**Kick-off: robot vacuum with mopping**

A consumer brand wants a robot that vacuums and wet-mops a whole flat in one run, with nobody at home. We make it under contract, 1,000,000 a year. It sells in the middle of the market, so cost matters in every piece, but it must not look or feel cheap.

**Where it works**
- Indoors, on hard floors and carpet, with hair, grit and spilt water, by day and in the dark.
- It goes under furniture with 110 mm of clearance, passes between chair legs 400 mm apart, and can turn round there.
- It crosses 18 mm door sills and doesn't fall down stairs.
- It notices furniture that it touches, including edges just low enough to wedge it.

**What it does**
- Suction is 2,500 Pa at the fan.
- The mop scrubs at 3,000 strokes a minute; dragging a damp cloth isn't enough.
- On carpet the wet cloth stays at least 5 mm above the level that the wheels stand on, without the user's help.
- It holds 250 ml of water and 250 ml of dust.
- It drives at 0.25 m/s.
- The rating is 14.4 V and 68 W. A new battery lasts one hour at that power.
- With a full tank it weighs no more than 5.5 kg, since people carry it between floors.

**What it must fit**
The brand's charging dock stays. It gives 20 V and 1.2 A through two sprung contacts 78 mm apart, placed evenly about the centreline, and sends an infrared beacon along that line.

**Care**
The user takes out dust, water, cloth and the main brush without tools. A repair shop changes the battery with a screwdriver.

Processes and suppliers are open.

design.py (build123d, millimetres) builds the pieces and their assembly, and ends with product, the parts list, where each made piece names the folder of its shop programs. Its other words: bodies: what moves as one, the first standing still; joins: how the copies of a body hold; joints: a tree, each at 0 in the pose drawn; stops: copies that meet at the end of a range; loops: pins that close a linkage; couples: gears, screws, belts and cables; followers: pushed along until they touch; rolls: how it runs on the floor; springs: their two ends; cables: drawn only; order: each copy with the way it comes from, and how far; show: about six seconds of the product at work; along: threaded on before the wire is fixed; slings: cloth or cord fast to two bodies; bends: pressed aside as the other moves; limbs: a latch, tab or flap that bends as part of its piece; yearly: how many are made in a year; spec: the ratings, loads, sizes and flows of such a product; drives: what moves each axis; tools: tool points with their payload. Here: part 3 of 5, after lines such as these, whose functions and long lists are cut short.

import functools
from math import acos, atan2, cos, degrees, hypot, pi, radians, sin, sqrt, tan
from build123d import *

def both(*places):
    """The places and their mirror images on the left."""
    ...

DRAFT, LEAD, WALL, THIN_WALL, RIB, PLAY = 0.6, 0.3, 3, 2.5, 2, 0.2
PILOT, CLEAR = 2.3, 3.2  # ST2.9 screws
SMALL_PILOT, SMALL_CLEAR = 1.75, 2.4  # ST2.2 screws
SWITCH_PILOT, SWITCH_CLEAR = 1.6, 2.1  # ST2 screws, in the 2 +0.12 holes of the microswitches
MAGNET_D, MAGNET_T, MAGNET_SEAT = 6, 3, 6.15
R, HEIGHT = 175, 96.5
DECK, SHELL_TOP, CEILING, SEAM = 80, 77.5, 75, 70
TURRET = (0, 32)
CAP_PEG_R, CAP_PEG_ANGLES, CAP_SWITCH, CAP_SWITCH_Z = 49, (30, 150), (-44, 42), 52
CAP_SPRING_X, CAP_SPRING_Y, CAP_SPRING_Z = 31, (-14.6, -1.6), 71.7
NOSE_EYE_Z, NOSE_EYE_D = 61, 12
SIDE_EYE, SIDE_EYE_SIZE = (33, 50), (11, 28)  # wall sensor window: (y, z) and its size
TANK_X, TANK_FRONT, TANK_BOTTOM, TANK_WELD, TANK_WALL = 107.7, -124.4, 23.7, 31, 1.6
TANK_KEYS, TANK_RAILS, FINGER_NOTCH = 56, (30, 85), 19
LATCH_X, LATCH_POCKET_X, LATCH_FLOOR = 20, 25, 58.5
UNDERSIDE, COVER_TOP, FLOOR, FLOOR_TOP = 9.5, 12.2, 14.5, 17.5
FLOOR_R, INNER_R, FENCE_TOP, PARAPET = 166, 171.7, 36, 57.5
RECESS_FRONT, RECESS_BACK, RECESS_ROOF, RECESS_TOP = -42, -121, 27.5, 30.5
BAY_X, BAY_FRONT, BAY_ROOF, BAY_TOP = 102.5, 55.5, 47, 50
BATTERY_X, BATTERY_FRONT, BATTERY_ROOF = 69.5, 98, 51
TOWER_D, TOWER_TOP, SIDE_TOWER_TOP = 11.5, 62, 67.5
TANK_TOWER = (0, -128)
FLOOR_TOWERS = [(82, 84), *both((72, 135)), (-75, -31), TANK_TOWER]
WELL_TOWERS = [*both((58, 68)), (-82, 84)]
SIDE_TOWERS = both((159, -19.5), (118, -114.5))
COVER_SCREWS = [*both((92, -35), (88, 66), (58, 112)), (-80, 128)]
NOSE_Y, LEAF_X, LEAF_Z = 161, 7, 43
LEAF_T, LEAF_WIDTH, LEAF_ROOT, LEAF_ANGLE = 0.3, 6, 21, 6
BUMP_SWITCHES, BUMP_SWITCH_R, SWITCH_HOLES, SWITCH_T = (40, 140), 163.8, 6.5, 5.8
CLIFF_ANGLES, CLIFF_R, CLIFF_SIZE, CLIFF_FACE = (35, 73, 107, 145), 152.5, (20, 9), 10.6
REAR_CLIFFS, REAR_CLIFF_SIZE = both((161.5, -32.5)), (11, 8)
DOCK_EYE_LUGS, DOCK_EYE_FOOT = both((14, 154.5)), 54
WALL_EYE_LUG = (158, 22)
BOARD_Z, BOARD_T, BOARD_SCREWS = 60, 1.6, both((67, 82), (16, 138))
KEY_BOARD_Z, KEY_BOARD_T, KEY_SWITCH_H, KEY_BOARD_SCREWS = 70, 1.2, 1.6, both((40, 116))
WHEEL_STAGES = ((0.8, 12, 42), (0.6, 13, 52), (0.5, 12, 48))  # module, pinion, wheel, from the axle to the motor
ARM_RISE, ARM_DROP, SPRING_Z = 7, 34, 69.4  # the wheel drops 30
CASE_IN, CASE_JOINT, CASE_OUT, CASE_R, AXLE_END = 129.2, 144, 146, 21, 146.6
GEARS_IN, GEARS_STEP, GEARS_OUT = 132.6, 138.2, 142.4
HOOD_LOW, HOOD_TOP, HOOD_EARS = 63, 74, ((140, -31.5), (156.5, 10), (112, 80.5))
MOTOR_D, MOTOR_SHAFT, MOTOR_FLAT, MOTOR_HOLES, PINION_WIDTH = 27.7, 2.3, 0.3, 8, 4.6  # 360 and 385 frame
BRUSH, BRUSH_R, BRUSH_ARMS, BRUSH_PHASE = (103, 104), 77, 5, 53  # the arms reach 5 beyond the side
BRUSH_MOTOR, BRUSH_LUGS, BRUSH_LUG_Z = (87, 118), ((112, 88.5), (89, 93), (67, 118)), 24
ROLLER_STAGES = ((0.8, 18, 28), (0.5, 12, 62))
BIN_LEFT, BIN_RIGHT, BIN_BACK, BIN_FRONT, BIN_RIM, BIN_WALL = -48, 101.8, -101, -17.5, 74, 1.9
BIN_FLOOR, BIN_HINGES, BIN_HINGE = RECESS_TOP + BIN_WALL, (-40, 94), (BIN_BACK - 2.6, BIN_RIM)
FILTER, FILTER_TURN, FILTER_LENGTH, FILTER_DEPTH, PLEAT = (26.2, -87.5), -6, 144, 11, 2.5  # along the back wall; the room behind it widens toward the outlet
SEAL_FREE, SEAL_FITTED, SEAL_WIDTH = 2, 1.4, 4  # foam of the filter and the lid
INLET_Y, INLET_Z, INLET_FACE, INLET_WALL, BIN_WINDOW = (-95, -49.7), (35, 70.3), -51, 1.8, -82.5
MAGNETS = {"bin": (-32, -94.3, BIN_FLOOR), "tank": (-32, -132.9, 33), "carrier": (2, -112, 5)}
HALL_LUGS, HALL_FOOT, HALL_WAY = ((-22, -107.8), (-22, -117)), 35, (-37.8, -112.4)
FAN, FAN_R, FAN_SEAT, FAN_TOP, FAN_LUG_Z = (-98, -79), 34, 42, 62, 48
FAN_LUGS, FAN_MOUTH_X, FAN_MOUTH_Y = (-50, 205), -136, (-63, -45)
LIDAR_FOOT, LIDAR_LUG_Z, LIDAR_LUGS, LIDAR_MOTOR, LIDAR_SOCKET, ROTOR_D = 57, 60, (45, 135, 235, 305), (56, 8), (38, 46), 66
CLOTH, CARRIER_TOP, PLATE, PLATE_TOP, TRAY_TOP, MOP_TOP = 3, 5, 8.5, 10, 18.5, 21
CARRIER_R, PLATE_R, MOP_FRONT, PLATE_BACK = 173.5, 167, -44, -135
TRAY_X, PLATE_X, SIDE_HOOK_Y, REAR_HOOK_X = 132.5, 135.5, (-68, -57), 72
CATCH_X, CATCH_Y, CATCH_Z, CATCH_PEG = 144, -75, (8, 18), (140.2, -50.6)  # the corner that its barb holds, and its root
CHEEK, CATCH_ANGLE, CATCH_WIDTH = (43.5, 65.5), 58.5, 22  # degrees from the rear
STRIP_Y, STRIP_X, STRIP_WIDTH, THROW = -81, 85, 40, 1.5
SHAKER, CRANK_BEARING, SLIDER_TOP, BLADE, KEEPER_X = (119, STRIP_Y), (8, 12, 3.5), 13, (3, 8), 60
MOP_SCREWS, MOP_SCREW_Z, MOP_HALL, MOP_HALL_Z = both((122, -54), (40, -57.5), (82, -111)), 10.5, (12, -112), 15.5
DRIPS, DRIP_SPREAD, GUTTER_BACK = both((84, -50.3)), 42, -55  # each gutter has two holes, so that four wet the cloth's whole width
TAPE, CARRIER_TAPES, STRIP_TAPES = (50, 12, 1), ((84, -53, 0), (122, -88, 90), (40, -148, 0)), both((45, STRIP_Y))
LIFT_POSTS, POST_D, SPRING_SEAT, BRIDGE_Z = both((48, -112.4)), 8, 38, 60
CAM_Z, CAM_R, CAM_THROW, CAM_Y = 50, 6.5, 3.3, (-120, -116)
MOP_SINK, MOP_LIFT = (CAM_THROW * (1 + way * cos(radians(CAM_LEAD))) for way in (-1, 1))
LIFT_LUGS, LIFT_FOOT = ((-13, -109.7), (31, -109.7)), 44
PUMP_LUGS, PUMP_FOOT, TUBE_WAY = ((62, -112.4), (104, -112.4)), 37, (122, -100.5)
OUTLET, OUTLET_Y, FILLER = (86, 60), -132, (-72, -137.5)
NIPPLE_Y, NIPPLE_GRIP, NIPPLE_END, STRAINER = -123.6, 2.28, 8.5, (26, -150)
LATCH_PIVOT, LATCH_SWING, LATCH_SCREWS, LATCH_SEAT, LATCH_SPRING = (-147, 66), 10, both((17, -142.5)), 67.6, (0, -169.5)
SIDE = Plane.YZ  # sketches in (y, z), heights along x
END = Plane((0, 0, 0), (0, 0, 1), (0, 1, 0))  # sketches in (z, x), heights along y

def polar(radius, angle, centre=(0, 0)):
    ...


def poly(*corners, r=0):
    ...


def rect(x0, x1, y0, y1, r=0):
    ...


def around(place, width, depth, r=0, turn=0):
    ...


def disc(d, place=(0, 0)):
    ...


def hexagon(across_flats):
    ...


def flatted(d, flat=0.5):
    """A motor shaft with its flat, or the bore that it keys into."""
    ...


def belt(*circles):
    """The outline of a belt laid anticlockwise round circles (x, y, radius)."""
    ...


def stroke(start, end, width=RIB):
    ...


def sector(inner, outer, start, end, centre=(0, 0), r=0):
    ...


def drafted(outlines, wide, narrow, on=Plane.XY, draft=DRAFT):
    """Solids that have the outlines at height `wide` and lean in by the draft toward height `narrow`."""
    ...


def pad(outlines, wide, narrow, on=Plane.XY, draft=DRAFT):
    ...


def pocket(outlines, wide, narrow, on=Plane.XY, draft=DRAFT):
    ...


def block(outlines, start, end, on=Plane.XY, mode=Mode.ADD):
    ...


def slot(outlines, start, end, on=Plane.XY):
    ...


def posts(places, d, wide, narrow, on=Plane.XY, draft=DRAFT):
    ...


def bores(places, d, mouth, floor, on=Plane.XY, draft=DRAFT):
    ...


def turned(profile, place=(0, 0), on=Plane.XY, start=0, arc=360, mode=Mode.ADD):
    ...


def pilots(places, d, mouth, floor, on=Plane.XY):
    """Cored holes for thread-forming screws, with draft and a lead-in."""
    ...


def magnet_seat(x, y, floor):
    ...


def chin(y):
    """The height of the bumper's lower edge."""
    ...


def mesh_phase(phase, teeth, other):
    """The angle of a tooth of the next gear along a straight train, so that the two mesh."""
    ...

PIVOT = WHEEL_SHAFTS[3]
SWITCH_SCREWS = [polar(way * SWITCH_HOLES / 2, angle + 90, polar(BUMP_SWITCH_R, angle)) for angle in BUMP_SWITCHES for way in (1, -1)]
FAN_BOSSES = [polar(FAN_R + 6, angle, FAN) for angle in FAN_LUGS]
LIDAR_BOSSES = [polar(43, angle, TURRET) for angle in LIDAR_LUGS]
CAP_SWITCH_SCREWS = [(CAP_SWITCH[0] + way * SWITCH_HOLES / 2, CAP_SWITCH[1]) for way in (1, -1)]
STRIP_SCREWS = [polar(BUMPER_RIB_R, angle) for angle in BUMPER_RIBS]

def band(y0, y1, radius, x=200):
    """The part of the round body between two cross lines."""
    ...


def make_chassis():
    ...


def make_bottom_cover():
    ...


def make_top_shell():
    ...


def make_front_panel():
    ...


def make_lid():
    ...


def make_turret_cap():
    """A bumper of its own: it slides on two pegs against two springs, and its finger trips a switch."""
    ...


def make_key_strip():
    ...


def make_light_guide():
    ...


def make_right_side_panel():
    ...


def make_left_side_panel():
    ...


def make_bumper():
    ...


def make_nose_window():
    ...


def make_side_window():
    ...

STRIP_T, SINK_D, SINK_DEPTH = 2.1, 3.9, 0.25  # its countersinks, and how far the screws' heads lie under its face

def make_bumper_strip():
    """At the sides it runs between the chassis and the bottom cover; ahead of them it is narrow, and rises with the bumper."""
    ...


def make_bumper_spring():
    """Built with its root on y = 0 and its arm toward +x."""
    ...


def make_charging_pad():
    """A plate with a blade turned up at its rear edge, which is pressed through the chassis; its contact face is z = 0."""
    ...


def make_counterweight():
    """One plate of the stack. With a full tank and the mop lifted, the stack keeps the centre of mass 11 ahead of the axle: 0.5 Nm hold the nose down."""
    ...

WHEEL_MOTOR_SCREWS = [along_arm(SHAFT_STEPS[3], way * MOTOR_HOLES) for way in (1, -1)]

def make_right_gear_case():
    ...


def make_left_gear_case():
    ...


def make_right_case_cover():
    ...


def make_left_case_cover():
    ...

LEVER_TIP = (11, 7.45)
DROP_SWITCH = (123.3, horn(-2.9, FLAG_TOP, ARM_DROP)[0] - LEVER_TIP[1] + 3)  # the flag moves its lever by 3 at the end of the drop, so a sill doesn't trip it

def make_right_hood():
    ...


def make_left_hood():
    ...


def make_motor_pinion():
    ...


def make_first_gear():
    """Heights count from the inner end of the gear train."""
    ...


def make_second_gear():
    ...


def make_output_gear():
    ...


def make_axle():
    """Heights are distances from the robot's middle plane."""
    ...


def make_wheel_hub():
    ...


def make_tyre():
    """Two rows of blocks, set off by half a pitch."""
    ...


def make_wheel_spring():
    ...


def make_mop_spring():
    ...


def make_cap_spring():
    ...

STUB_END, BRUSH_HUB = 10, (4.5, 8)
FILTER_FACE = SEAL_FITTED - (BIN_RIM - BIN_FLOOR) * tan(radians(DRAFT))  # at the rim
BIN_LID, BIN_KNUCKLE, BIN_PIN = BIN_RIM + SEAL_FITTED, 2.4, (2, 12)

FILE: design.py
def inlet_body(wall=0):
    """A low part under the fan and a tall one beside the bin."""
    y0, y1 = INLET_Y[0] - 2.3, INLET_Y[1] + 2.3
    low = belt((*FAN, 27 - wall), (-60, y0 + 4, 4 - wall), (-60, y1 - 4, 4 - wall))
    tall = rect(FAN[0] + FAN_R + 0.8 + wall, INLET_FACE - wall, y0 + wall, y1 - wall)
    return drafted(low, RECESS_TOP, FAN_SEAT + 0.3 - wall) + drafted(tall, RECESS_TOP, INLET_Z[1] + 2 - wall)


LIP_X = BIN_LEFT + 1.8
LIP_BORE = ((0, INLET_FACE - INLET_WALL - 0.6), (0, INLET_FACE), (1.8, LIP_X))  # how far the mouth grows, and at what x


def lip_loft(sections):
    outline = lambda grow: rect(INLET_Y[0] - grow, INLET_Y[1] + grow, INLET_Z[0] - grow, INLET_Z[1] + grow, 1.5 + grow)
    return Solid.make_loft([outline(grow).wire().moved(SIDE.location * Pos(0, 0, x)) for grow, x in sections], ruled=True)


def make_inlet_duct():
    """A rubber hood from the bin's outlet to the fan's eye. The chassis is its floor, and the fan presses it down. The bin bends its flared lip back by 1.4 to 1.8, and suction presses it on."""
    with BuildPart() as duct:
        add(inlet_body())
        add(inlet_body(INLET_WALL), mode=Mode.SUBTRACT)
        block(rect(INLET_FACE - INLET_WALL, INLET_FACE, INLET_Y[0] - 6, INLET_Y[1] + 6), RECESS_TOP, CEILING - 0.3)
        add(lip_loft(((1.4, INLET_FACE), (2.7, LIP_X))))
        add(lip_loft(LIP_BORE), mode=Mode.SUBTRACT)
        slot(disc(31, FAN), FAN_SEAT - 2, FAN_SEAT + 1)
    return duct.part


FAN_MOUTH_Z = (FAN_SEAT + 1, FAN_TOP - 1)


def outlet_section(grow):
    return rect(FAN_MOUTH_Y[0] - grow, FAN_MOUTH_Y[1] + grow, FAN_MOUTH_Z[0] - grow, FAN_MOUTH_Z[1] + grow, 2 + max(grow, 0))


CHAMBER_X, CHAMBER_Y, CHAMBER_Z = FAN_MOUTH_X - 5, (-69, -37), (35, 66)  # it spreads the air over the front bank of vents, and is open toward the rear one
FOAM_X, FOAM_T = CHAMBER_X - 2.5, 6


def chamber_section(grow):
    return rect(CHAMBER_Y[0] - grow, CHAMBER_Y[1] + grow, CHAMBER_Z[0] - grow, CHAMBER_Z[1] + grow, 3 + grow)


def make_outlet_duct():
    with BuildPart() as duct:
        pad(chamber_section(2), -R, CHAMBER_X + 2, SIDE)
        pad(outlet_section(1.8), CHAMBER_X + 2, FAN_MOUTH_X + 5, SIDE)
        pocket(chamber_section(0), -R, CHAMBER_X, SIDE)
        slot(outlet_section(-0.3), CHAMBER_X, FAN_MOUTH_X + 5, SIDE)
        block(disc(2 * (R - WALL - 0.25)), 0, DECK, mode=Mode.INTERSECT)
        slot(rect(-R, CHAMBER_Y[0] + 4, *CHAMBER_Z), -R, FOAM_X - FOAM_T - 0.5, SIDE)
    return duct.part


def make_outlet_foam():
    with BuildPart() as foam:
        block(chamber_section(0.5), 0, FOAM_T)
    return foam.part


def make_shield():
    top = BOARD_Z + BOARD_T
    plan = lambda inset: poly(*shield_corners(inset), r=4 - inset)
    with BuildPart() as shield:
        pad(plan(0), top, top + 5.5, draft=3)
        block([belt((x, y, 3.8), (x * 0.81, y + 8.5, 2.8) if abs(x) > 40 else (x, y - 6, 4.2)) for x, y in BOARD_SCREWS], top, top + 1)
        pocket(plan(1), top, top + 4.5, draft=3)
        slot([disc(CLEAR, place) for place in BOARD_SCREWS], top, top + 1)
    return shield.part


MAIN_OUTLINE = ((-73, 76), (73, 76), (73, 124), (52, 145), (-52, 145), (-73, 124))
KEY_OUTLINE = ((-56, 111), (56, 111), (56, 130), (34, 146), (-34, 146), (-56, 130))
PLUGS = {  # on the main board: the middle of each mouth, and the way it faces
    "fan": (-47, 76, 270), "roller": (-35, 76, 270), "presence": (-23.5, 76, 270), "lidar": (27, 76, 270), "rear": (43, 76, 270),
    "battery": (-73, 97, 180), "left wheel": (-73, 114.5, 180), "left corner": (-59.5, 137.5, 135),
    "right wheel": (73, 97.5, 0), "brush": (73, 109, 0), "right rear cliff": (73, 117.5, 0), "right corner": (59.5, 137.5, 45),
    "left cliff": (-45, 145, 90), "carpet": (-36, 145, 90), "dock": (-27, 145, 90), "keys": (26, 145, 90), "pads": (36.5, 145, 90), "right cliff": (45.5, 145, 90)}
KEY_PLUG = (26, 146, 90)
SH_LEAD_Z = 1.5  # the leads of a JST SH plug, above their board
SHIELD_X, SHIELD_Y, SHIELD_CHAMFER = 58, (89, 134), 14


def shield_corners(inset=0):
    x, back, front = SHIELD_X - inset, SHIELD_Y[0] + inset, SHIELD_Y[1] - inset
    half = ((x, back), (x, front - SHIELD_CHAMFER), (x - SHIELD_CHAMFER, front))
    return [*half, *((-u, v) for u, v in half[::-1])]


def make_main_board():
    with BuildPart() as board:
        block(poly(*MAIN_OUTLINE), 0, BOARD_T)
        slot([disc(CLEAR, place) for place in BOARD_SCREWS], 0, BOARD_T)
        x, y, _ = PLUGS["battery"]
        slot([disc(3, (x + 4.85, y + way * 2.35)) for way in (1, -1)], 0, BOARD_T)  # pegs of the Micro-Fit 3.0 socket
    return board.part


def make_key_board():
    with BuildPart() as board:
        block(poly(*KEY_OUTLINE), 0, KEY_BOARD_T)
        slot([disc(SMALL_CLEAR, place) for place in KEY_BOARD_SCREWS], 0, KEY_BOARD_T)
    return board.part


# ---------------------------------------------------------------- water tank
def tank_outline(inset=0):
    x, front = TANK_X - inset, TANK_FRONT - inset
    return (disc(2 * (R - inset)) & poly((-x, -R - 1), (x, -R - 1), (x, front - 4), (x - 4, front), (4 - x, front), (-x, front - 4))) - belt((*TANK_TOWER, 6.6 + inset), (0, -110, 6.7 + inset))


def tank_body(inset=0):
    """With its recesses for the latch, the outlet and the fill plug."""
    recesses = ((rect(-LATCH_POCKET_X - inset, LATCH_POCKET_X + inset, -R - 5, -137.3 + inset, 1 + inset), LATCH_FLOOR),
                (rect(OUTLET[0] - 15 - inset, TANK_X + 9, OUTLET_Y - inset, TANK_FRONT + 9, 3 + inset), OUTLET[1] - 11),
                (around((FILLER[0] + 5, FILLER[1]), 38 + 2 * inset, 18 + 2 * inset, 5 + inset), SEAM - 2.2))
    return drafted(tank_outline(inset), TANK_WELD, SEAM - inset)[0].cut(*(drafted(outline, SEAM, floor - inset)[0] for outline, floor in recesses))


def make_tank():
    top, wall = SEAM, TANK_WALL
    with BuildPart() as tank:
        add(tank_body())
        add(tank_body(wall), mode=Mode.SUBTRACT)
        posts(LATCH_SCREWS, 5, LATCH_FLOOR, LATCH_SEAT)
        pad([rect(x, x + 2.5, LATCH_PIVOT[0] - 4, LATCH_SCREWS[0][1]) for x in (14.3, -16.8)], LATCH_FLOOR, LATCH_SEAT)
        posts([LATCH_SPRING], 3.4, LATCH_FLOOR, LATCH_FLOOR + 2)
        block([around((way * 12, -166), 2, 5) for way in (1, -1)], LATCH_FLOOR, 64.5 - 21.5 * sin(radians(LATCH_SWING)))
        slot(belt((*LATCH_PIVOT, 1.6), (LATCH_PIVOT[0], SEAM, 1.7)), -17.3, 17.3, SIDE)
        pilots(LATCH_SCREWS, SMALL_PILOT, LATCH_SEAT, LATCH_FLOOR)
        slot(disc(13, FILLER), top - 5, top)
        slot(disc(8, OUTLET[::-1]), OUTLET_Y - wall - 0.6, OUTLET_Y + 1, END)
    return tank.part


def make_tank_base():
    with BuildPart() as base:
        pad(tank_outline(), TANK_WELD, TANK_BOTTOM)
        block(tank_outline(TANK_WALL + 0.1), TANK_WELD, TANK_WELD + 1.5)  # a tongue that locates the weld
        pocket(tank_outline(TANK_WALL + 1.2), TANK_WELD + 1.5, TANK_BOTTOM + TANK_WALL)
        block([rect(way * TANK_KEYS - 6, way * TANK_KEYS + 6, -R, -152) & disc(2 * R - 0.6) for way in (1, -1)], TANK_BOTTOM, TANK_BOTTOM - 2.2)
        pad([sector(4.7, 6, 90 * k + 14, 90 * k + 76, STRAINER) for k in range(4)], TANK_BOTTOM + TANK_WALL, TANK_BOTTOM + TANK_WALL + 3.5)  # the strainer's seat
        x, y, z = MAGNETS["tank"]  # in a dry well
        posts([(x, y)], MAGNET_SEAT + 3.5, TANK_BOTTOM + TANK_WALL, z + MAGNET_T + TANK_WALL)
        bores([(x, y)], MAGNET_SEAT + 0.25, TANK_BOTTOM, z + MAGNET_T)
    return base.part


LATCH_BACK = -164.8


def make_latch():
    y, z = LATCH_PIVOT
    plan = lambda inset: disc(2 * (R + 0.8 - inset)) & rect(-LATCH_X + inset, LATCH_X - inset, -R - 2, LATCH_BACK - inset)
    with BuildPart() as latch:
        pad(plan(0), z, DECK + 1.5)
        slot(poly((-R + 3.2, DECK + 2), (-R - 2, DECK + 2), (-R - 2, 74.5)), -LATCH_X - 1, LATCH_X + 1, SIDE)
        slot(rect(-LATCH_X + 3.5, LATCH_X - 3.5, -R - 2, LATCH_BACK + 1), DECK - 2, DECK + 2)
        block(rect(-14, 14, LATCH_BACK - 3.7, y) - around(LATCH_SPRING, 9, 9), z - 1.5, z + 1.5)
        pocket(plan(1.6), z - 1.5, 76)
        block(disc(3, LATCH_PIVOT), -17, 17, SIDE)
        block(poly((-159.8, z + 1), (-159.8, SEAM + 2), (-158.9, SEAM + 2), (-155.4, z + 1)), -10, 10, SIDE)
    return latch.part


def make_latch_plate():
    with BuildPart() as plate:
        block(rect(-LATCH_X, LATCH_X, -153.5, -138.6, 2), LATCH_SEAT, LATCH_SEAT + 1.8)
        slot([disc(SMALL_CLEAR, place) for place in LATCH_SCREWS], LATCH_SEAT, SEAM)
    return plate.part


VENT_D, VENT_LENGTH, VALVE_BACK = 3.2, 2.5, 7.5


def make_fill_plug():
    with BuildPart() as plug:
        block(around((3.5, 0), 33, 17, 5), 0, 1.8)
        turned([(0, 0), (6.8, 0), (6.8, -1.8), (7.2, -2.3), (6, -5), (4.6, -5), (4.8, -0.01), (0, -0.01)])
        turned([(5.6, 1.8), (6.4, 1.8), (6, 1.4)], mode=Mode.SUBTRACT)
        block(disc(VENT_D), 0, -VENT_LENGTH)  # the vent's nipple, for the duckbill
        slot(disc(1.3), -VENT_LENGTH, 2)
    return plug.part


def make_outlet_valve():
    """The rubber seat that grips the nipple from outside and carries the check valve inside."""
    with BuildPart() as valve:
        turned([(1.25, 0.7), (1.75, 1.2), (5.5, 1.2), (5.5, 0), (4.3, 0), (4.3, -2), (4.7, -2.5), (2.6, -VALVE_BACK), (1.25, -VALVE_BACK)])
    return valve.part


# ---------------------------------------------------------------- mop
def tray_outline(inset=0):
    """The closed part of the mop module."""
    half = ((TRAY_X - inset, MOP_FRONT - inset), (TRAY_X - inset, -107 + inset), (112 - 0.6 * inset, -107 + inset), (100 - 0.6 * inset, -119.5 + inset))
    return disc(2 * (PLATE_R - inset)) & poly(*half, *((-x, y) for x, y in half[::-1]))


CATCHES = [(CATCH_ANGLE * way - 90) for way in (1, -1)]
SLIDER_HALF, YOKE_HALF, BLADE_FOOT = 6, 11, CARRIER_TOP + 0.6
SCREW_SEAT = MOP_SCREW_Z + 1.5


def make_mop_plate():
    """The carrier's hooks slide over its edges. All that is under it is flush."""
    outline = band(PLATE_BACK, MOP_FRONT, PLATE_R - 1, PLATE_X).face()
    with BuildPart() as plate:
        block(outline.fillet_2d(4, outline.vertices()), PLATE, PLATE_TOP)
        slot(poly((PLATE_BACK - 1, PLATE + 0.9), (PLATE_BACK + 2, PLATE), (PLATE_BACK - 1, PLATE)), -R, R, SIDE)
        posts(MOP_SCREWS, 7.4, PLATE_TOP, SCREW_SEAT)
        slot([disc(4.8, place) for place in MOP_SCREWS], PLATE, MOP_SCREW_Z)
        slot([around((0, STRIP_Y), BLADE[0] + 2 * THROW + 0.6, BLADE[1] + 1, 1), *(disc(3, place) for place in DRIPS), *(disc(SMALL_CLEAR, place) for place in MOP_SCREWS),
              *(disc(8, place) for place in (*SIDE_TOWERS[2:], TANK_TOWER))], PLATE, SCREW_SEAT)
    return plate.part


SHAKER_SCREWS = [(SHAKER[0], SHAKER[1] + way * 8.5) for way in (1, -1)]

def make_mop_cover():
    """Its two wings are open below and behind; the catches of the carrier run in there and hook behind the ends of their walls."""
    lane = ((TRAY_X, MOP_FRONT - THIN_WALL), (R, MOP_FRONT - THIN_WALL), (R, CATCH_Y), (CATCH_X, CATCH_Y), (CATCH_X, CATCH_Y - 5), (TRAY_X, CATCH_Y - 5))
    with BuildPart() as cover:
        pad(tray_outline() + band(CATCH_Y - 3.5, MOP_FRONT, PLATE_R), PLATE_TOP, MOP_TOP)
        pocket([tray_outline(THIN_WALL), *(poly(*((side * x, y) for x, y in lane)) & disc(2 * (PLATE_R - THIN_WALL)) for side in (1, -1))], PLATE_TOP, TRAY_TOP)
        posts(DRIPS, 3, TRAY_TOP, PLATE_TOP + 5.05)  # they hold the drip fittings down
        posts(MOP_SCREWS, 5.2, TRAY_TOP, SCREW_SEAT)
        posts([MOP_HALL], 5.2, TRAY_TOP, MOP_HALL_Z)
        pad([around((x + 7, STRIP_Y + way * (SLIDER_HALF + 0.95)), 14, 1.7) for x in (-10, 88) for way in (1, -1)], TRAY_TOP, PLATE_TOP)  # guides of the slider
        pad([around((x, STRIP_Y), 2, 2 * SLIDER_HALF + 1) for x in (2, 95)], TRAY_TOP, SLIDER_TOP + PLAY)
        pad([stroke((1 - TRAY_X, -64), (98, -64), 1.7), stroke((1 - TRAY_X, -81), (-20, -81), 1.7), *(stroke((x, -64), (x, y), 1.7) for x, y in ((-120, -105.5), (-65, -118), (-20, -92), (30, -72), (75, -72)))], TRAY_TOP, PLATE_TOP)
        posts(LIFT_POSTS, POST_D, MOP_TOP, BRIDGE_Z)
        bores(LIFT_POSTS, 4.4, TRAY_TOP, BRIDGE_Z - 10)
        pilots(LIFT_POSTS, PILOT, BRIDGE_Z, BRIDGE_Z - 11)
        pilots(MOP_SCREWS, SMALL_PILOT, SCREW_SEAT, TRAY_TOP)
        slot([disc(6.6, SHAKER), disc(8, TUBE_WAY), disc(4, HALL_WAY), disc(SMALL_PILOT, MOP_HALL), *(disc(CLEAR, place) for place in SHAKER_SCREWS)], MOP_HALL_Z, MOP_TOP)
    return cover.part


def make_slider():
    """The crank's ball bearing rolls in its greased yoke. Its pointed blade hangs through the plate and drives the strip."""
    (wide, long), outside = BLADE, CRANK_BEARING[1]
    blade = poly((wide / 2, long / 2), (wide / 2, 2 - long / 2), (0.5, -long / 2), (-0.5, -long / 2), (-wide / 2, 2 - long / 2), (-wide / 2, long / 2))
    with BuildPart() as slider:
        block([rect(-14, SHAKER[0], STRIP_Y - SLIDER_HALF, STRIP_Y + SLIDER_HALF, 1), around(SHAKER, 18, 2 * YOKE_HALF, 3)], PLATE_TOP + 0.05, SLIDER_TOP)
        slot(around(SHAKER, outside + 0.15, outside + 2 * THROW + 1, 4), PLATE_TOP, SLIDER_TOP)
        pad(Pos(0, STRIP_Y) * blade, PLATE_TOP + 0.05, BLADE_FOOT)
    return slider.part


ECCENTRIC_H = CRANK_BEARING[2] + 1


def make_eccentric():
    bore, _, width = CRANK_BEARING
    with BuildPart() as eccentric:
        turned([(0, 0), (bore / 2 - LEAD, 0), (bore / 2 + 0.025, LEAD), (bore / 2 + 0.025, width), (bore / 2 + 0.6, width), (bore / 2 + 0.6, ECCENTRIC_H), (0, ECCENTRIC_H)], (0, THROW))
        slot(flatted(1.94), 0, ECCENTRIC_H)
    return eccentric.part


def make_lift_bridge():
    y = LIFT_POSTS[0][1]
    plan = lambda inset: rect(-LIFT_POSTS[0][0] - 6.5 + inset, LIFT_POSTS[0][0] + 6.5 - inset, CAM_Y[0] + inset, y + 6 - inset, 3 - inset)
    with BuildPart() as bridge:
        pad(plan(0), BRIDGE_Z, BRIDGE_Z + 5.5)
        pocket(plan(1.8), BRIDGE_Z + 5.5, BRIDGE_Z + WALL)
        pad(rect(-7, 7, CAM_Y[0] + 0.3, CAM_Y[1] - 0.5), BRIDGE_Z, CAM_Z + CAM_R - CAM_THROW + MOP_SINK)
        slot([disc(CLEAR, place) for place in LIFT_POSTS], BRIDGE_Z, BRIDGE_Z + WALL)
    return bridge.part


def make_lift_cam():
    with BuildPart() as cam:
        block(disc(2 * CAM_R, (-CAM_THROW, 0)), 0, 3.8)
        slot(flatted(2.95), 0, 3.8)
    return cam.part


def carrier_outline(inset=0):
    return band(-200, MOP_FRONT - 1 - inset, CARRIER_R - inset) - around((0, -R), 2 * (FINGER_NOTCH + inset), 18 + 2 * inset, 5 + inset)


def strip_outline(grow=0):
    return around((0, STRIP_Y), 2 * STRIP_X + grow * (2 * THROW + 0.4), STRIP_WIDTH + 0.6 * grow, 4)


TAPES = [(side * x, y, turn) for x, y, turn in CARRIER_TAPES for side in (1, -1)]
HOOK_Z, HOOK_REACH = (PLATE_TOP + 0.15, PLATE_TOP + 1.6), 2.5
KEEPER_HALF, KEEPER_FOOT, KEEPER_Z = STRIP_WIDTH / 2 + 5.8, 2.2, CARRIER_TOP + 1.7


def hook_windows(grow=0):
    """The lips of the carrier's hooks are formed through these."""
    sides = [rect(*sorted((side * (PLATE_X - HOOK_REACH - 0.3 - grow), side * (PLATE_X + PLAY + grow))), SIDE_HOOK_Y[0] - 0.3 - grow, SIDE_HOOK_Y[1] + 0.3 + grow) for side in (1, -1)]
    return sides + [rect(x - 7.3 - grow, x + 7.3 + grow, PLATE_BACK - 0.1 - grow, PLATE_BACK + HOOK_REACH + 0.3 + grow) for x in (REAR_HOOK_X, -REAR_HOOK_X)]


def button_notches(grow=0):
    return [Rot(0, 0, angle) * around((CARRIER_R, -way * 0.7), 10 + grow, CATCH_WIDTH + 2.6 + grow) for angle, way in zip(CATCHES, (1, -1))]


def make_mop_carrier():
    """It slides on from behind along the floor, with the robot on its wheels."""
    (back, front), (low, high), rim = SIDE_HOOK_Y, HOOK_Z, MOP_FRONT - 1
    with BuildPart() as carrier:
        pad(carrier_outline(), PLATE, CLOTH)
        pocket(carrier_outline(1.9), PLATE, CARRIER_TOP)
        pad([rect(x - 0.7, x + 0.7, -sqrt((CARRIER_R - 1) ** 2 - x * x), -112) for x in (-95, -60, -38, 38, 60, 95)] + [rect(x - 0.7, x + 0.7, -100, GUTTER_BACK + 1) for x in (-112, 112)], CARRIER_TOP, PLATE)
        pad([around((x, rim - 5), 2 * DRIP_SPREAD + 10, 10) & rect(-R, R, -R, rim - 1) for x, _ in DRIPS], CARRIER_TOP, PLATE)
        pocket([rect(x - DRIP_SPREAD - 3.5, x + DRIP_SPREAD + 3.5, GUTTER_BACK + 1.5, rim - 1.9) for x, _ in DRIPS], PLATE, CARRIER_TOP)
        slot(poly((rim + 0.5, PLATE - 1.5), (rim + 0.5, PLATE), (rim - 1.2, PLATE)), -R, R, SIDE)
        slot(around((0, rim), BLADE[0] + 2 * THROW + 3, 6), CARRIER_TOP, PLATE)
        for way in (1, -1):
            start, end = sorted(way * angle - 90 for angle in CHEEK)
            pad(sector(CARRIER_R - 1.9, CARRIER_R, start, end), PLATE, MOP_TOP)
        pocket(button_notches(), MOP_TOP + 1, CATCH_Z[0] - 0.4)
        # hooks, with a lead-in toward the front
        for side in (1, -1):
            edge = side * (PLATE_X + PLAY)
            pad(poly((edge, back), (edge + side * RIB, back), (edge + side * RIB, front + 2), (edge + side, front + 2), (edge, front)), CARRIER_TOP, high)
            block(poly((back, low), (front - 2, low), (front, low + 0.5), (front, high), (back, high)), edge + side, side * (PLATE_X - HOOK_REACH), SIDE)
            pad(around((side * REAR_HOOK_X, PLATE_BACK - 0.1 - RIB / 2), 14, RIB), CARRIER_TOP, high)
            lip = poly((PLATE_BACK - 1, low), (PLATE_BACK + 1.5, low), (PLATE_BACK + HOOK_REACH, low + 0.5), (PLATE_BACK + HOOK_REACH, high), (PLATE_BACK - 1, high))
            block(lip, side * REAR_HOOK_X - 6.9, side * REAR_HOOK_X + 6.9, SIDE)
        block([around(peg, 7, 1.8, turn=turn) + around((peg[0], peg[1] + 3), 1.8, 3) for peg in both(CATCH_PEG) for turn in (0, 90)], CARRIER_TOP, CATCH_Z[0])
        posts(both(CATCH_PEG), 3, CARRIER_TOP, CATCH_Z[0] + 7)
        magnet_seat(*MAGNETS["carrier"])
        slot([around((x, STRIP_Y + way * (KEEPER_HALF - KEEPER_FOOT / 2)), 8.2, KEEPER_FOOT + 0.2) for x in (KEEPER_X, -KEEPER_X) for way in (1, -1)], CARRIER_TOP - 0.5, CARRIER_TOP)  # they locate the keepers' welds
        slot([around((x, y), *TAPE[:2], turn=turn) for x, y, turn in TAPES], CLOTH, CLOTH + TAPE[2])
        slot([strip_outline(1), *hook_windows(), *(disc(2, (x + way * DRIP_SPREAD, y)) for x, y in DRIPS for way in (1, -1))], CLOTH, CARRIER_TOP)
    return carrier.part


def make_carrier_catch():
    """The right one in plan; the left is the same, turned over. 7 N on the button bend the arm in and free the barb; then its heel meets the mop plate."""
    (x, y), outer = CATCH_PEG, CATCH_X - 0.3
    inner, half = outer - 2.8, degrees(CATCH_WIDTH / 2 / CARRIER_R)
    fore, aft = (polar(CARRIER_R + 0.3, CATCHES[0] + way * half) for way in (1, -1))
    arm = poly((x - 3.5, y + 3.5), (outer, y + 3.5), (outer, CATCH_Y + 4.5), (CATCH_X + 0.8, CATCH_Y + 0.9), (CATCH_X + 0.8, CATCH_Y + PLAY), (outer, CATCH_Y + PLAY), (outer, fore[1] + 0.6), fore,
               polar(CARRIER_R + 0.3, CATCHES[0]), aft, (inner, aft[1] + 0.8), (inner, -93), (PLATE_X + 3.5, -91), (PLATE_X + 3.5, -88), (inner, -86), (inner, y - 5), (x - 3.5, y - 3.5))
    plan = arm - disc(3.15, CATCH_PEG) - poly((outer - 0.4, fore[1] - 2), (fore[0] - 3.4, fore[1] - 2.3), (outer - 0.4, aft[1] + 5.5), r=0.8)
    with BuildPart() as catch:
        for way in (1, -1):
            pad(plan, 0, way * (CATCH_Z[1] - CATCH_Z[0]) / 2, draft=0.5)
    return catch.part


def make_mop_strip():
    """Its funnel takes the slider's blade wherever the two have stopped."""
    grip, front = BLADE[0] / 2 + 0.05, STRIP_Y + STRIP_WIDTH / 2 - 1
    funnel = ((grip, STRIP_Y - 12), (grip, STRIP_Y + 5), (grip + 2 * THROW + 0.6, front), (grip + 2 * THROW + 2.4, front), (grip + 1.8, STRIP_Y + 5), (grip + 1.8, STRIP_Y - 12))
    with BuildPart() as strip:
        block(strip_outline(), CLOTH, CARRIER_TOP + 0.1)
        block([rect(x - 15, x + 15, *sorted((STRIP_Y + way * (STRIP_WIDTH / 2 - 2), STRIP_Y + way * (STRIP_WIDTH / 2 + 3))), 1) for x in (-KEEPER_X, KEEPER_X) for way in (1, -1)], CARRIER_TOP + 0.1, CARRIER_TOP + 1.5)
        for side in (1, -1):
            ribs = [rect(*sorted((side * start, side * (KEEPER_X - 8))), y - 0.7, y + 0.7) for start, y in ((grip + 2.6, STRIP_Y + 12), (0, STRIP_Y - 12))]
            block([poly(*((side * x, y) for x, y in funnel)), *ribs], CARRIER_TOP, PLATE - 0.1)
        slot([around(place, *TAPE[:2]) for place in STRIP_TAPES], CLOTH, CLOTH + TAPE[2])
    return strip.part


def make_strip_keeper():
    """Welded over the strip's ears, so that the strip stays in the carrier."""
    with BuildPart() as keeper:
        block(around((0, 0), 8, 2 * KEEPER_HALF), KEEPER_Z, PLATE - 0.1)
        block([around((0, way * (KEEPER_HALF - KEEPER_FOOT / 2)), 8, KEEPER_FOOT) for way in (1, -1)], CARRIER_TOP - 0.5, KEEPER_Z)
    return keeper.part


def make_mop_cloth():
    """One washable pad under carrier and strip; its pile gives as the strip shakes."""
    with BuildPart() as cloth:
        block(carrier_outline(0.5), 0, CLOTH)
    return cloth.part


# ---------------------------------------------------------------- bought parts
def pan_screw(d, length, head, height, point):
    with BuildPart() as screw:
        turned([(0, -length), (0.1 * d if point > 1 else 0.38 * d, -length), (d / 2, point - length), (d / 2, 0), (head / 2, 0), (head / 2, 0.55 * height), (0.33 * head, height), (0, height)])
        slot([around((0, 0), 0.55 * head, 0.13 * head, turn=turn) for turn in (0, 90)], 0.45 * height, height)
    return screw.part


@functools.cache
def tapping(d, length):
    return pan_screw(d, length, 1.9 * d, 0.83 * d, 0.8 * d)


@functools.cache
def machine_screw(d, length):
    return pan_screw(d, length, *{2.5: (5, 2.1), 3: (5.6, 2.4)}[d], 0.12 * d)


def make_sunk_screw():
    """ISO 7050 ST2.2 x 9.5; z = 0 is the top of its head."""
    with BuildPart() as screw:
        turned([(0, -9.5), (0.2, -9.5), (1.1, -7.7), (1.1, -1.05), (1.9, -0.25), (1.9, 0), (0, 0)])
        slot([around((0, 0), 2, 0.5, turn=turn) for turn in (0, 90)], -0.8, 0)
    return screw.part


def make_magnet():
    radius = MAGNET_D / 2
    with BuildPart() as magnet:
        turned([(0, 0), (radius - 0.2, 0), (radius, 0.2), (radius, MAGNET_T - 0.2), (radius - 0.2, MAGNET_T), (0, MAGNET_T)])
    return magnet.part


def dowel(d, length):
    with BuildPart() as pin:
        turned([(0, 0), (0.4 * d, 0), (d / 2, d / 10), (d / 2, length - d / 10), (0.4 * d, length), (0, length)])
    return pin.part


def ring(bore, outside, width):
    with BuildPart() as race:
        block(disc(outside) - disc(bore), 0, width)
    return race.part


def bearing(bore, outside, width):
    """Inner and outer ring."""
    inner = bore + 0.32 * (outside - bore)
    return ring(bore, inner, width), ring(inner + 0.2, outside, width)


def make_e_clip():
    with BuildPart() as clip:
        block(disc(7) - disc(3.2) - poly((0, -1.3), (4, -2.2), (4, 2.2), (0, 1.3)), 0, 0.6)
    return clip.part


def can_motor(d, length, boss, shaft, pitch, screw):
    """The face is z = 0 and the shaft points to +z. The end board carries the socket, on the +y side."""
    with BuildPart() as motor:
        turned([(0, 1.8), (boss / 2, 1.8), (boss / 2, 0), (d / 2 - 0.6, 0), (d / 2, -0.6), (d / 2, -length), (4.5, -length), (4.5, -length - 2), (0, -length - 2)])
        block(disc(d - 2), -length - 1, -length - 2.2)
        block(around((0, 9), 10, 4), -length - 2.2, -length - 6)
        slot([disc(screw, (way * pitch, 0)) for way in (1, -1)], 0, -4)
        slot(disc(shaft + 0.1), 2, -length - 3)
    return motor.part


def motor_shaft(d, out, length, flat=MOTOR_FLAT, flat_length=PINION_WIDTH, magnet=0):
    with BuildPart() as shaft:
        block(disc(d), out - flat_length, -length - (5.5 if magnet else 1.5))
        block(flatted(d, flat), out - flat_length, out)
        if magnet:
            block(disc(magnet), -length - 3, -length - 5)
    return shaft.part


def make_brush_drive():
    with BuildPart() as drive:
        block(belt((*BRUSH, 14), (*BRUSH_MOTOR, 16)), FLOOR_TOP, 28)
        block(disc(25, BRUSH) - disc(21, BRUSH), FLOOR_TOP, COVER_TOP)
        turned([(0, 28), (15.5, 28), (15.5, 46), (14.5, 47), (4, 47), (4, 49), (0, 49)], BRUSH_MOTOR)
        block([belt((*lug, 3), (*hub, 3.5)) for lug, hub in zip(BRUSH_LUGS, (BRUSH, BRUSH, BRUSH_MOTOR))], BRUSH_LUG_Z, BRUSH_LUG_Z + 2)
        slot([disc(CLEAR, lug) for lug in BRUSH_LUGS], BRUSH_LUG_Z, BRUSH_LUG_Z + 2)
        slot(disc(8.2, BRUSH), FLOOR_TOP, 25)
    return drive.part


def make_brush_stub():
    with BuildPart() as stub:
        block(disc(8.1), FLOOR + 1.2, 24.9)
        block(hexagon(7), STUB_END, FLOOR + 1.2)
        slot(disc(PILOT), STUB_END, 21)
    return stub.part


def make_fan_case():
    x, y = FAN
    with BuildPart() as fan:
        turned([(0, FAN_SEAT), (FAN_R - 4, FAN_SEAT), (FAN_R, FAN_SEAT + 4), (FAN_R, FAN_TOP - 4), (FAN_R - 4, FAN_TOP), (0, FAN_TOP)], FAN)
        block(outlet_section(0), x, FAN_MOUTH_X, SIDE)
        block(disc(31.6, FAN), FAN_SEAT, FAN_SEAT - 3)
        block([belt((*lug, 3.3), (*polar(FAN_R - 2, angle, FAN), 5)) for lug, angle in zip(FAN_BOSSES, FAN_LUGS)], FAN_LUG_Z, FAN_LUG_Z + 2)
        block(disc(40, FAN), FAN_TOP, FAN_TOP + 1.5)  # driver board
        block(poly(*(polar(19, 30 + 120 * k, FAN) for k in range(3)), r=4), FAN_TOP + 1.5, FAN_TOP + 3)  # motor plate
        block([disc(9, FAN), around((x + 9, y + 13), 10, 6)], FAN_TOP + 1.5, FAN_TOP + 5.5)
        slot(disc(58, FAN), FAN_SEAT + 2, FAN_TOP - 6)
        slot(disc(27, FAN), FAN_SEAT - 3, FAN_SEAT + 2)
        slot(outlet_section(-1.5) & rect(-R, 0, 0, FAN_TOP - 6), x, FAN_MOUTH_X, SIDE)
        slot(disc(3.1, FAN), FAN_TOP - 6, FAN_TOP + 4)
        slot([disc(CLEAR, lug) for lug in FAN_BOSSES], FAN_LUG_Z, FAN_LUG_Z + 2)
    return fan.part


def make_impeller():
    with BuildPart() as impeller:
        block(disc(50), FAN_TOP - 8, FAN_TOP - 6.5)
        block([around(polar(17, 40 * k), 16, 1, turn=40 * k + 40) for k in range(9)], FAN_SEAT + 3, FAN_TOP - 8)
        block(disc(3), FAN_TOP - 8, FAN_TOP + 3.9)
    return impeller.part


def make_lidar_base():
    with BuildPart() as base:
        block(disc(75, TURRET), LIDAR_FOOT, 68)
        block(belt((*TURRET, 30), (*LIDAR_MOTOR, 11)), LIDAR_FOOT + 5, 66)  # belt guard
        block(around(LIDAR_SOCKET, 10, 8), LIDAR_FOOT + 5, 67)
        block(disc(24, LIDAR_MOTOR), BAY_TOP + 1, LIDAR_FOOT + 5)
        block([belt((*lug, 3.2), (*polar(35, angle, TURRET), 4)) for lug, angle in zip(LIDAR_BOSSES, LIDAR_LUGS)], LIDAR_LUG_Z, LIDAR_LUG_Z + 2)
        slot([disc(CLEAR, lug) for lug in LIDAR_BOSSES], LIDAR_LUG_Z, LIDAR_LUG_Z + 2)
        slot(disc(30.1, TURRET), 61, 68)
    return base.part


def make_lidar_rotor():
    with BuildPart() as rotor:
        turned([(0, 61.1), (15, 61.1), (15, 68.5), (ROTOR_D / 2 + 0.5, 68.5), (ROTOR_D / 2, 91), (ROTOR_D / 2 - 1, 92), (0, 92)])
        slot([disc(8, (86, -13)), disc(6, (86, 13))], 24, ROTOR_D, END)  # lens and laser
        slot([disc(4.5, polar(27, angle)) for angle in (30, 150, 270)], 88, 92)  # the screws of its cover
    return rotor.part


def make_lift_motor():
    (left, y), (right, _) = LIFT_LUGS
    with BuildPart() as motor:
        block(rect(-8, 8, y - 5.3, y + 5.3, 1), LIFT_FOOT, CAM_Z + 6)
        block(disc(12, (y, CAM_Z)) & rect(y - 5, y + 5, 0, DECK), 8, 26, SIDE)
        block(rect(left - 3, right + 3, y - 3, y + 3, 2.9), LIFT_FOOT, LIFT_FOOT + 1.6)
        slot([disc(SMALL_CLEAR, lug) for lug in LIFT_LUGS], LIFT_FOOT, CAM_Z)
        slot(disc(3.1, (CAM_Z, 0)), y - 6, y + 3, END)
    return motor.part


def make_lift_shaft():
    with BuildPart() as shaft:
        block(disc(3), 4.3, LIFT_LUGS[0][1] + 2.9 - CAM_Y[0])
        block(flatted(3), 0, 4.3)
    return shaft.part


PUMP_TOP, DRIP_Z, DRIP_REACH = PUMP_FOOT + 14, 3, 6
PUMP_PORTS = ((PUMP_LUGS[0][0] + 8, PUMP_LUGS[0][1] + 3.5), (PUMP_LUGS[0][0] + 14, PUMP_LUGS[0][1] - 3.5))


def make_pump():
    (left, y), (right, _) = PUMP_LUGS
    with BuildPart() as pump:
        block(rect(left - 3, right + 3, y - 3, y + 3, 2.9), PUMP_FOOT, PUMP_FOOT + 1.6)
        block(rect(left + 4, left + 18, y - 7.5, y + 7.5, 2), PUMP_FOOT, PUMP_TOP - 1)
        block(disc(12, (y, PUMP_FOOT + 7)), left + 18, right - 4, SIDE)
        block([disc(2.6, port) for port in PUMP_PORTS], PUMP_TOP - 1, PUMP_TOP)
        slot([disc(SMALL_CLEAR, lug) for lug in PUMP_LUGS], PUMP_FOOT, PUMP_FOOT + 2)
    return pump.part


def make_nipple():
    """z = 0 is the outer face of the tank bay's wall."""
    with BuildPart() as nipple:
        turned([(0, -12.5), (1.1, -12.5), (1.5, -11.5), (1.5, 0), (2.5, 0), (2.5, 5.5), (1.3, 5.5), (1.3, NIPPLE_END), (0, NIPPLE_END)])
        block(hexagon(8), -1.5, 0)
        slot(disc(1.5), -13, NIPPLE_END)
    return nipple.part


def make_nipple_nut():
    with BuildPart() as nut:
        block(hexagon(8) - disc(5), 0, 2.5)
    return nut.part


def make_strainer():
    """It draws from under its feet."""
    with BuildPart() as strainer:
        turned([(0, 0), (4.6, 0), (5, 0.5), (5, 7), (0, 7)])
        block(disc(2.6, (0, 5.2)), 0, 9, SIDE)
        slot([around((0, 0), 12, 2.4, turn=turn) for turn in (0, 90)], 0, 1)
        slot(disc(6), 0, 5.9)
        slot(disc(1.2, (0, 5.2)), 0, 9, SIDE)
    return strainer.part


CHECK_LENGTH, CHECK_REACH = 5, 6.5


def make_check_valve():
    """z = 0 is its shoulder."""
    with BuildPart() as valve:
        turned([(0, -CHECK_LENGTH), (3.5, -CHECK_LENGTH), (3.5, 0), (1.35, 0), (1.35, 2.4), (1.1, 3), (0, 3)])
        block(disc(2.6, (-CHECK_LENGTH / 2, 0)), 0, -CHECK_REACH, END)
        slot(disc(1.2), -CHECK_LENGTH / 2 - 0.6, 3)
        slot(disc(1.2, (-CHECK_LENGTH / 2, 0)), 0, -CHECK_REACH, END)
    return valve.part


def make_duckbill():
    """It lets air in, and no water out. z = 0 is its mouth."""
    with BuildPart() as valve:
        block(disc(VENT_D + 1.8), 0, -8)
        block(poly((-3, 0), (3, 0), (3, -3), (0.4, -8), (-0.4, -8), (-3, -3)), -3, 3, SIDE, Mode.INTERSECT)
        slot(disc(VENT_D - 0.15), 0, -VENT_LENGTH - 1)
    return valve.part


def drip_fitting(*ways):
    """A hose tee or elbow. z = 0 is the top of the mop plate; its spout points down."""
    with BuildPart() as fitting:
        block(around((0, 0), 5, 5, 1), 0, 5)
        block(disc(3.06), 0, PLATE - PLATE_TOP)
        for way in ways:
            block(disc(2.6, (0, DRIP_Z)), 0, way * DRIP_REACH, SIDE)
            slot(disc(1.2, (0, DRIP_Z)), 0, way * DRIP_REACH, SIDE)
        slot(disc(1), DRIP_Z + 0.3, PLATE - PLATE_TOP)
    return fitting.part


def make_battery():
    with BuildPart() as battery:
        block(rect(BAY_FRONT + 3.5, BATTERY_FRONT - 1, COVER_TOP, COVER_TOP + 38, 8), -68.5, 68.5, SIDE)
    return battery.part


SOCKET_FOOT, PLUG_FOOT = BATTERY_ROOF - 12, BATTERY_ROOF - 18


def make_battery_socket():
    top = BATTERY_ROOF + WALL
    ear = ((6, SOCKET_FOOT + 1), (8.2, SOCKET_FOOT + 1), (8.2, BATTERY_ROOF - 3), (8.8, BATTERY_ROOF - 0.6), (8.8, BATTERY_ROOF - 0.05), (8.2, BATTERY_ROOF - 0.05), (8.2, top - 0.5), (7.4, top - 0.5), (7.4, SOCKET_FOOT + 2), (6, SOCKET_FOOT + 2))
    with BuildPart() as socket:
        block(around((0, 0), 13, 6.8), SOCKET_FOOT, top)
        block(around((0, 0), 18.4, 6.8), top, top + 1.2)
        block([poly(*((way * x, z) for x, z in ear)) for way in (1, -1)], -2, 2, Plane.XZ)
        slot(around((0, 0), 11.4, 4.4), SOCKET_FOOT, SOCKET_FOOT + 9)
        slot(around((0, 0), 10, 4), SOCKET_FOOT, top + 1.2)  # the contacts' cavities
    return socket.part


def make_battery_plug():
    with BuildPart() as plug:
        block(around((0, 0), 13, 5.2), PLUG_FOOT, SOCKET_FOOT)
        block(around((0, 0), 11.42, 4.42), SOCKET_FOOT, SOCKET_FOOT + 8.8)
        block(rect(-1.7, 1.7, -5, -2.6), PLUG_FOOT, PLUG_FOOT + 1.5)  # its latch
        block(rect(-1.7, 1.7, -5, -3.6), PLUG_FOOT, SOCKET_FOOT + 5)
        slot(around((0, 0), 10, 3.8), PLUG_FOOT, SOCKET_FOOT + 9)  # the contacts' cavities
    return plug.part


def make_filter():
    """A wedge, like its seat, with a tab to pull it by."""
    half, window = FILTER_LENGTH / 2, FILTER_LENGTH / 2 - SEAL_WIDTH
    with BuildPart() as cartridge:
        pad(rect(-half - 1, half + 1, FILTER_FACE, FILTER_FACE + FILTER_DEPTH), BIN_RIM, BIN_FLOOR)
        block(around((0, 0), FILTER_LENGTH, 40), BIN_FLOOR, BIN_RIM, mode=Mode.INTERSECT)
        block(rect(-50, -26, -4, FILTER_FACE + 1), BIN_RIM - 2.4, BIN_RIM - 0.8)
        slot([rect(x, x + PLEAT - 0.7, -1, FILTER_DEPTH - 0.5) for x in (0.85 - window + PLEAT * k for k in range(int(2 * window / PLEAT)))], BIN_FLOOR + SEAL_WIDTH, BIN_RIM - SEAL_WIDTH)
    return cartridge.part


def make_tape():
    with BuildPart() as tape:
        block(around((0, 0), *TAPE[:2], 1), 0, TAPE[2])
    return tape.part


HALL_T, HALL_LENGTH = 1.6, 13


def make_hall_switch():
    with BuildPart() as switch:
        block(rect(-HALL_LENGTH, 3, -3, 3, 1), 0, HALL_T)
        block(rect(-HALL_LENGTH, 6 - HALL_LENGTH, -3, 3, 1), HALL_T, 2 * HALL_T)
        slot(disc(SMALL_CLEAR), 0, HALL_T)
    return switch.part


def cliff_sensor(width, depth):
    """It is pushed up through the chassis until its two clips catch."""
    half = width / 2
    clip = ((half - 0.8, 25.6), (half, 25.6), (half + 0.7, FLOOR_TOP + 0.05), (half - 0.1, FLOOR_TOP + 0.05))
    with BuildPart() as sensor:
        block(around((0, 0), width, depth, 1.2), CLIFF_FACE, 27)
        block(around((0, -0.7), width + 1.6 * (width > 15), depth + 2.6, 1), COVER_TOP, FLOOR)
        slot(around((0, 0), 0.8, depth + 1), CLIFF_FACE, CLIFF_FACE + 0.8)
        slot([around((way * half, 0), 3.8, 5) for way in (1, -1)], FLOOR_TOP - 1, 25.5)
        block([poly(*((way * x, z) for x, z in clip)) for way in (1, -1)], -2, 2, Plane.XZ)
    return sensor.part


def make_carpet_sensor():
    with BuildPart() as sensor:
        block(disc(16.4), 0, 12)
        block([around((way * 3, 0), 0.6, 2) for way in (1, -1)], 12, 16)
    return sensor.part


def make_microswitch():
    """Lies on z = 0; its plunger stands out toward +y."""
    with BuildPart() as switch:
        block(rect(-6.4, 6.4, -3, 3.3), 0, SWITCH_T)
        block(rect(-0.6, 0.6, 3.3, 4.25), 1.5, 4.3)
        block([around((x, -4.5), 0.9, 3) for x in (-5, 0, 5)], 2.7, 3.1)
        slot([disc(SWITCH_CLEAR, (way * SWITCH_HOLES / 2, 0)) for way in (1, -1)], 0, SWITCH_T)
    return switch.part


def make_switch_lever():
    with BuildPart() as lever:
        block(poly((-6.4, 3.3), (-4.5, 3.3), (LEVER_TIP[0], LEVER_TIP[1] - 0.15), LEVER_TIP, (-4.52, 3.45), (-6.4, 3.45)), 1, 4.8)
    return lever.part


def make_dock_eye():
    (x, y), _ = DOCK_EYE_LUGS
    with BuildPart() as eye:
        block(rect(-x - 3, x + 3, y - 3, y + 3, 2.9), DOCK_EYE_FOOT, DOCK_EYE_FOOT + 1.6)
        block(rect(-9, 9, y - 4, y + 7, 1), DOCK_EYE_FOOT, NOSE_EYE_Z + 6)
        block(disc(9, (NOSE_EYE_Z, 0)), y + 7, y + 11, END)
        slot([disc(SMALL_CLEAR, lug) for lug in DOCK_EYE_LUGS], DOCK_EYE_FOOT, NOSE_EYE_Z)
    return eye.part


def make_wall_eye():
    y, z = SIDE_EYE
    with BuildPart() as eye:
        block(rect(152.2, 162.2, y - 6, y + 6, 1), FENCE_TOP, z + 14)
        block(belt((*WALL_EYE_LUG, 3), (157.5, y, 4)), FENCE_TOP, FENCE_TOP + 1.6)
        block(rect(152.2, 156.2, y - 3.5, y + 3.5), z + 14, z + 17)  # socket
        slot([disc(7, (y, z + way * 7)) for way in (1, -1)], 160.7, 163, SIDE)
        slot(disc(SMALL_CLEAR, WALL_EYE_LUG), FENCE_TOP, z)
    return eye.part


def make_speaker():
    with BuildPart() as speaker:
        turned([(12, 0), (14, 0), (14, 3.5), (8, 5.5), (8, 9), (0, 9), (0, 2.5), (6, 2.5)])
    return speaker.part


def make_vent_mesh():
    with BuildPart() as mesh:
        turned([(R - WALL - 0.45, 31.5), (R - WALL - 0.04, 31.5), (R - WALL - 0.1, SIDE_TOWER_TOP - 0.1), (R - WALL - 0.5, SIDE_TOWER_TOP - 0.1)], start=189.5, arc=39.5)
    return mesh.part


# ---------------------------------------------------------------- placing
def from_above(place, z, turn=0):
    return Pos(*place, z) * Rot(0, 0, turn)


def from_below(place, z):
    return Pos(*place, z) * Rot(180, 0, 0)


def across(x, place, way=1, turn=0):
    """A piece whose own z runs along x, at a place in (y, z)."""
    return Plane((x, *place), (0, *polar(1, turn)), (way, 0, 0)).location


def ahead(x, y, z, way=1):
    """A piece whose own z runs along y and whose own x points up."""
    return Plane((x, y, z), (0, 0, 1), (0, way, 0)).location


SIDES = (1, -1)
SECOND_PHASE = mesh_phase(0, WHEEL_STAGES[0][2], WHEEL_STAGES[0][1])
FIRST_PHASE = mesh_phase(SECOND_PHASE, WHEEL_STAGES[1][2], WHEEL_STAGES[1][1])
MOTOR_PHASE = mesh_phase(FIRST_PHASE, WHEEL_STAGES[2][2], WHEEL_STAGES[2][1])
STEP_PHASE = mesh_phase(0, ROLLER_STAGES[0][2], ROLLER_STAGES[0][1])
PINION_PHASE = mesh_phase(STEP_PHASE, ROLLER_STAGES[1][2], ROLLER_STAGES[1][1])
WHEEL_MOTOR_LENGTH, ROLLER_MOTOR_LENGTH, SHAKER_LENGTH = 32.6, 38, 30.8
BOARD_TOP = BOARD_Z + BOARD_T
CRANK = (SHAKER[0], SHAKER[1] + THROW)

if __name__ == "__main__":
    gear_case, case_cover, hood = make_right_gear_case(), make_right_case_cover(), make_right_hood()
    pinion, first_gear, second_gear, output_gear = make_motor_pinion(), make_first_gear(), make_second_gear(), make_output_gear()
    axle, hub, tyre, wheel_spring, mop_spring = make_axle(), make_wheel_hub(), make_tyre(), make_wheel_spring(), make_mop_spring()
    leaf, charging_pad, catch, e_clip = make_bumper_spring(), make_charging_pad(), make_carrier_catch(), make_e_clip()
    switch, lever, weight = make_microswitch(), make_switch_lever(), make_counterweight()
    cap_spring, magnet, hall_switch, sunk_screw, tape, keeper = make_cap_spring(), make_magnet(), make_hall_switch(), make_sunk_screw(), make_tape(), make_strip_keeper()
    wheel_motor = can_motor(MOTOR_D, WHEEL_MOTOR_LENGTH, 10, MOTOR_SHAFT, MOTOR_HOLES, 2.5)
    wheel_shaft = motor_shaft(MOTOR_SHAFT, 8.9, WHEEL_MOTOR_LENGTH, magnet=12)
    wheel_bearing, drive_bearing, idle_bearing = bearing(6, 13, 5), bearing(10, 19, 5), bearing(4, 9, 4)
    crank_bearing, hinge_pin = bearing(*CRANK_BEARING), dowel(*BIN_PIN)
    gear_pin, front_cliff, rear_cliff = dowel(3, 14), cliff_sensor(*CLIFF_SIZE), cliff_sensor(*REAR_CLIFF_SIZE)
    bump_places = [from_above(polar(BUMP_SWITCH_R, angle), FENCE_TOP + SWITCH_T * flipped, angle - 90) * Rot(0, 180 * flipped, 0) for flipped, angle in zip((1, 0), BUMP_SWITCHES)]
    drop_places = [from_above((side * DROP_SWITCH[0], DROP_SWITCH[1]), HOOD_LOW + SWITCH_T * flipped) * Rot(0, 180 * flipped, 0) for flipped, side in enumerate(SIDES)]
    assembly = Compound(children=[
        Location() * make_chassis(),  # Chassis-1
        Location() * make_bottom_cover(),  # Bottom cover-1
        Location() * make_top_shell(),  # Top shell-1
        Location() * make_right_side_panel(),  # Right side panel-1
        Location() * make_left_side_panel(),  # Left side panel-1
        Location() * make_vent_mesh(),  # Vent mesh-1
        Location() * make_front_panel(),  # Front panel-1
        Location() * make_lid(),  # Lid-1
        Location() * make_turret_cap(),  # Turret cap-1
        Location() * make_key_strip(),  # Key strip-1
        Location() * make_light_guide(),  # Light guide-1
        *[from_below(place, TOWER_TOP - WALL) * tapping(2.9, 13) for place in FLOOR_TOWERS + WELL_TOWERS],  # Shell screw
        *[from_below(place, SIDE_TOWER_TOP - 1.7) * tapping(2.9, 9.5) for place in SIDE_TOWERS],  # Side screw
        *[from_below(place, FLOOR - 2) * tapping(2.9, 9.5) for place in COVER_SCREWS],  # Cover screw
        *[ahead(side * CAP_SPRING_X, CAP_SPRING_Y[0], CAP_SPRING_Z) * cap_spring for side in SIDES],  # Cap spring
        from_above(CAP_SWITCH, CAP_SWITCH_Z) * switch,  # Cap switch-1
        from_above(CAP_SWITCH, CAP_SWITCH_Z) * lever,  # Cap lever-1
        *[from_above(place, CAP_SWITCH_Z + SWITCH_T) * tapping(2, 10) for place in CAP_SWITCH_SCREWS],  # Cap switch screw
        Location() * make_bumper(),  # Bumper-1
        Location() * make_nose_window(),  # Nose window-1
        Location() * make_side_window(),  # Side window-1

        Location() * make_bumper_strip(),  # Bumper strip-1
        *[from_below(place, chin(place[1]) - STRIP_T + SINK_DEPTH) * sunk_screw for place in STRIP_SCREWS],  # Strip screw
        *[Pos(0, NOSE_Y, LEAF_Z) * Rot(0, turn, 0) * leaf for turn in (0, 180)],  # Bumper spring
        *[ahead(side * LEAF_X, NOSE_Y + LEAF_T, LEAF_Z) * tapping(2.2, 6.5) for side in SIDES],  # Spring screw
        *[place * switch for place in bump_places],  # Bumper switch
        *[place * lever for place in bump_places],  # Switch lever
        *[from_above(place, FENCE_TOP + SWITCH_T) * tapping(2, 12) for place in SWITCH_SCREWS],  # Switch screw
        Location() * gear_case,  # Right gear case-1
        Location() * make_left_gear_case(),  # Left gear case-1
        Location() * case_cover,  # Right case cover-1
        Location() * make_left_case_cover(),  # Left case cover-1
        Location() * hood,  # Right hood-1
        Location() * make_left_hood(),  # Left hood-1
        *[across(side * CASE_IN, PIVOT, side, ARM_RISE - 90 * side) * wheel_motor for side in SIDES],  # Wheel motor
        *[across(side * CASE_IN, PIVOT, side, ARM_RISE + MOTOR_PHASE) * wheel_shaft for side in SIDES],  # Wheel motor shaft
        *[across(side * (CASE_IN + 2), place, side) * machine_screw(2.5, 5) for side in SIDES for place in WHEEL_MOTOR_SCREWS],  # Wheel motor screw
        *[across(side * (GEARS_IN + 0.9), PIVOT, side, ARM_RISE + MOTOR_PHASE) * pinion for side in SIDES],  # Motor pinion
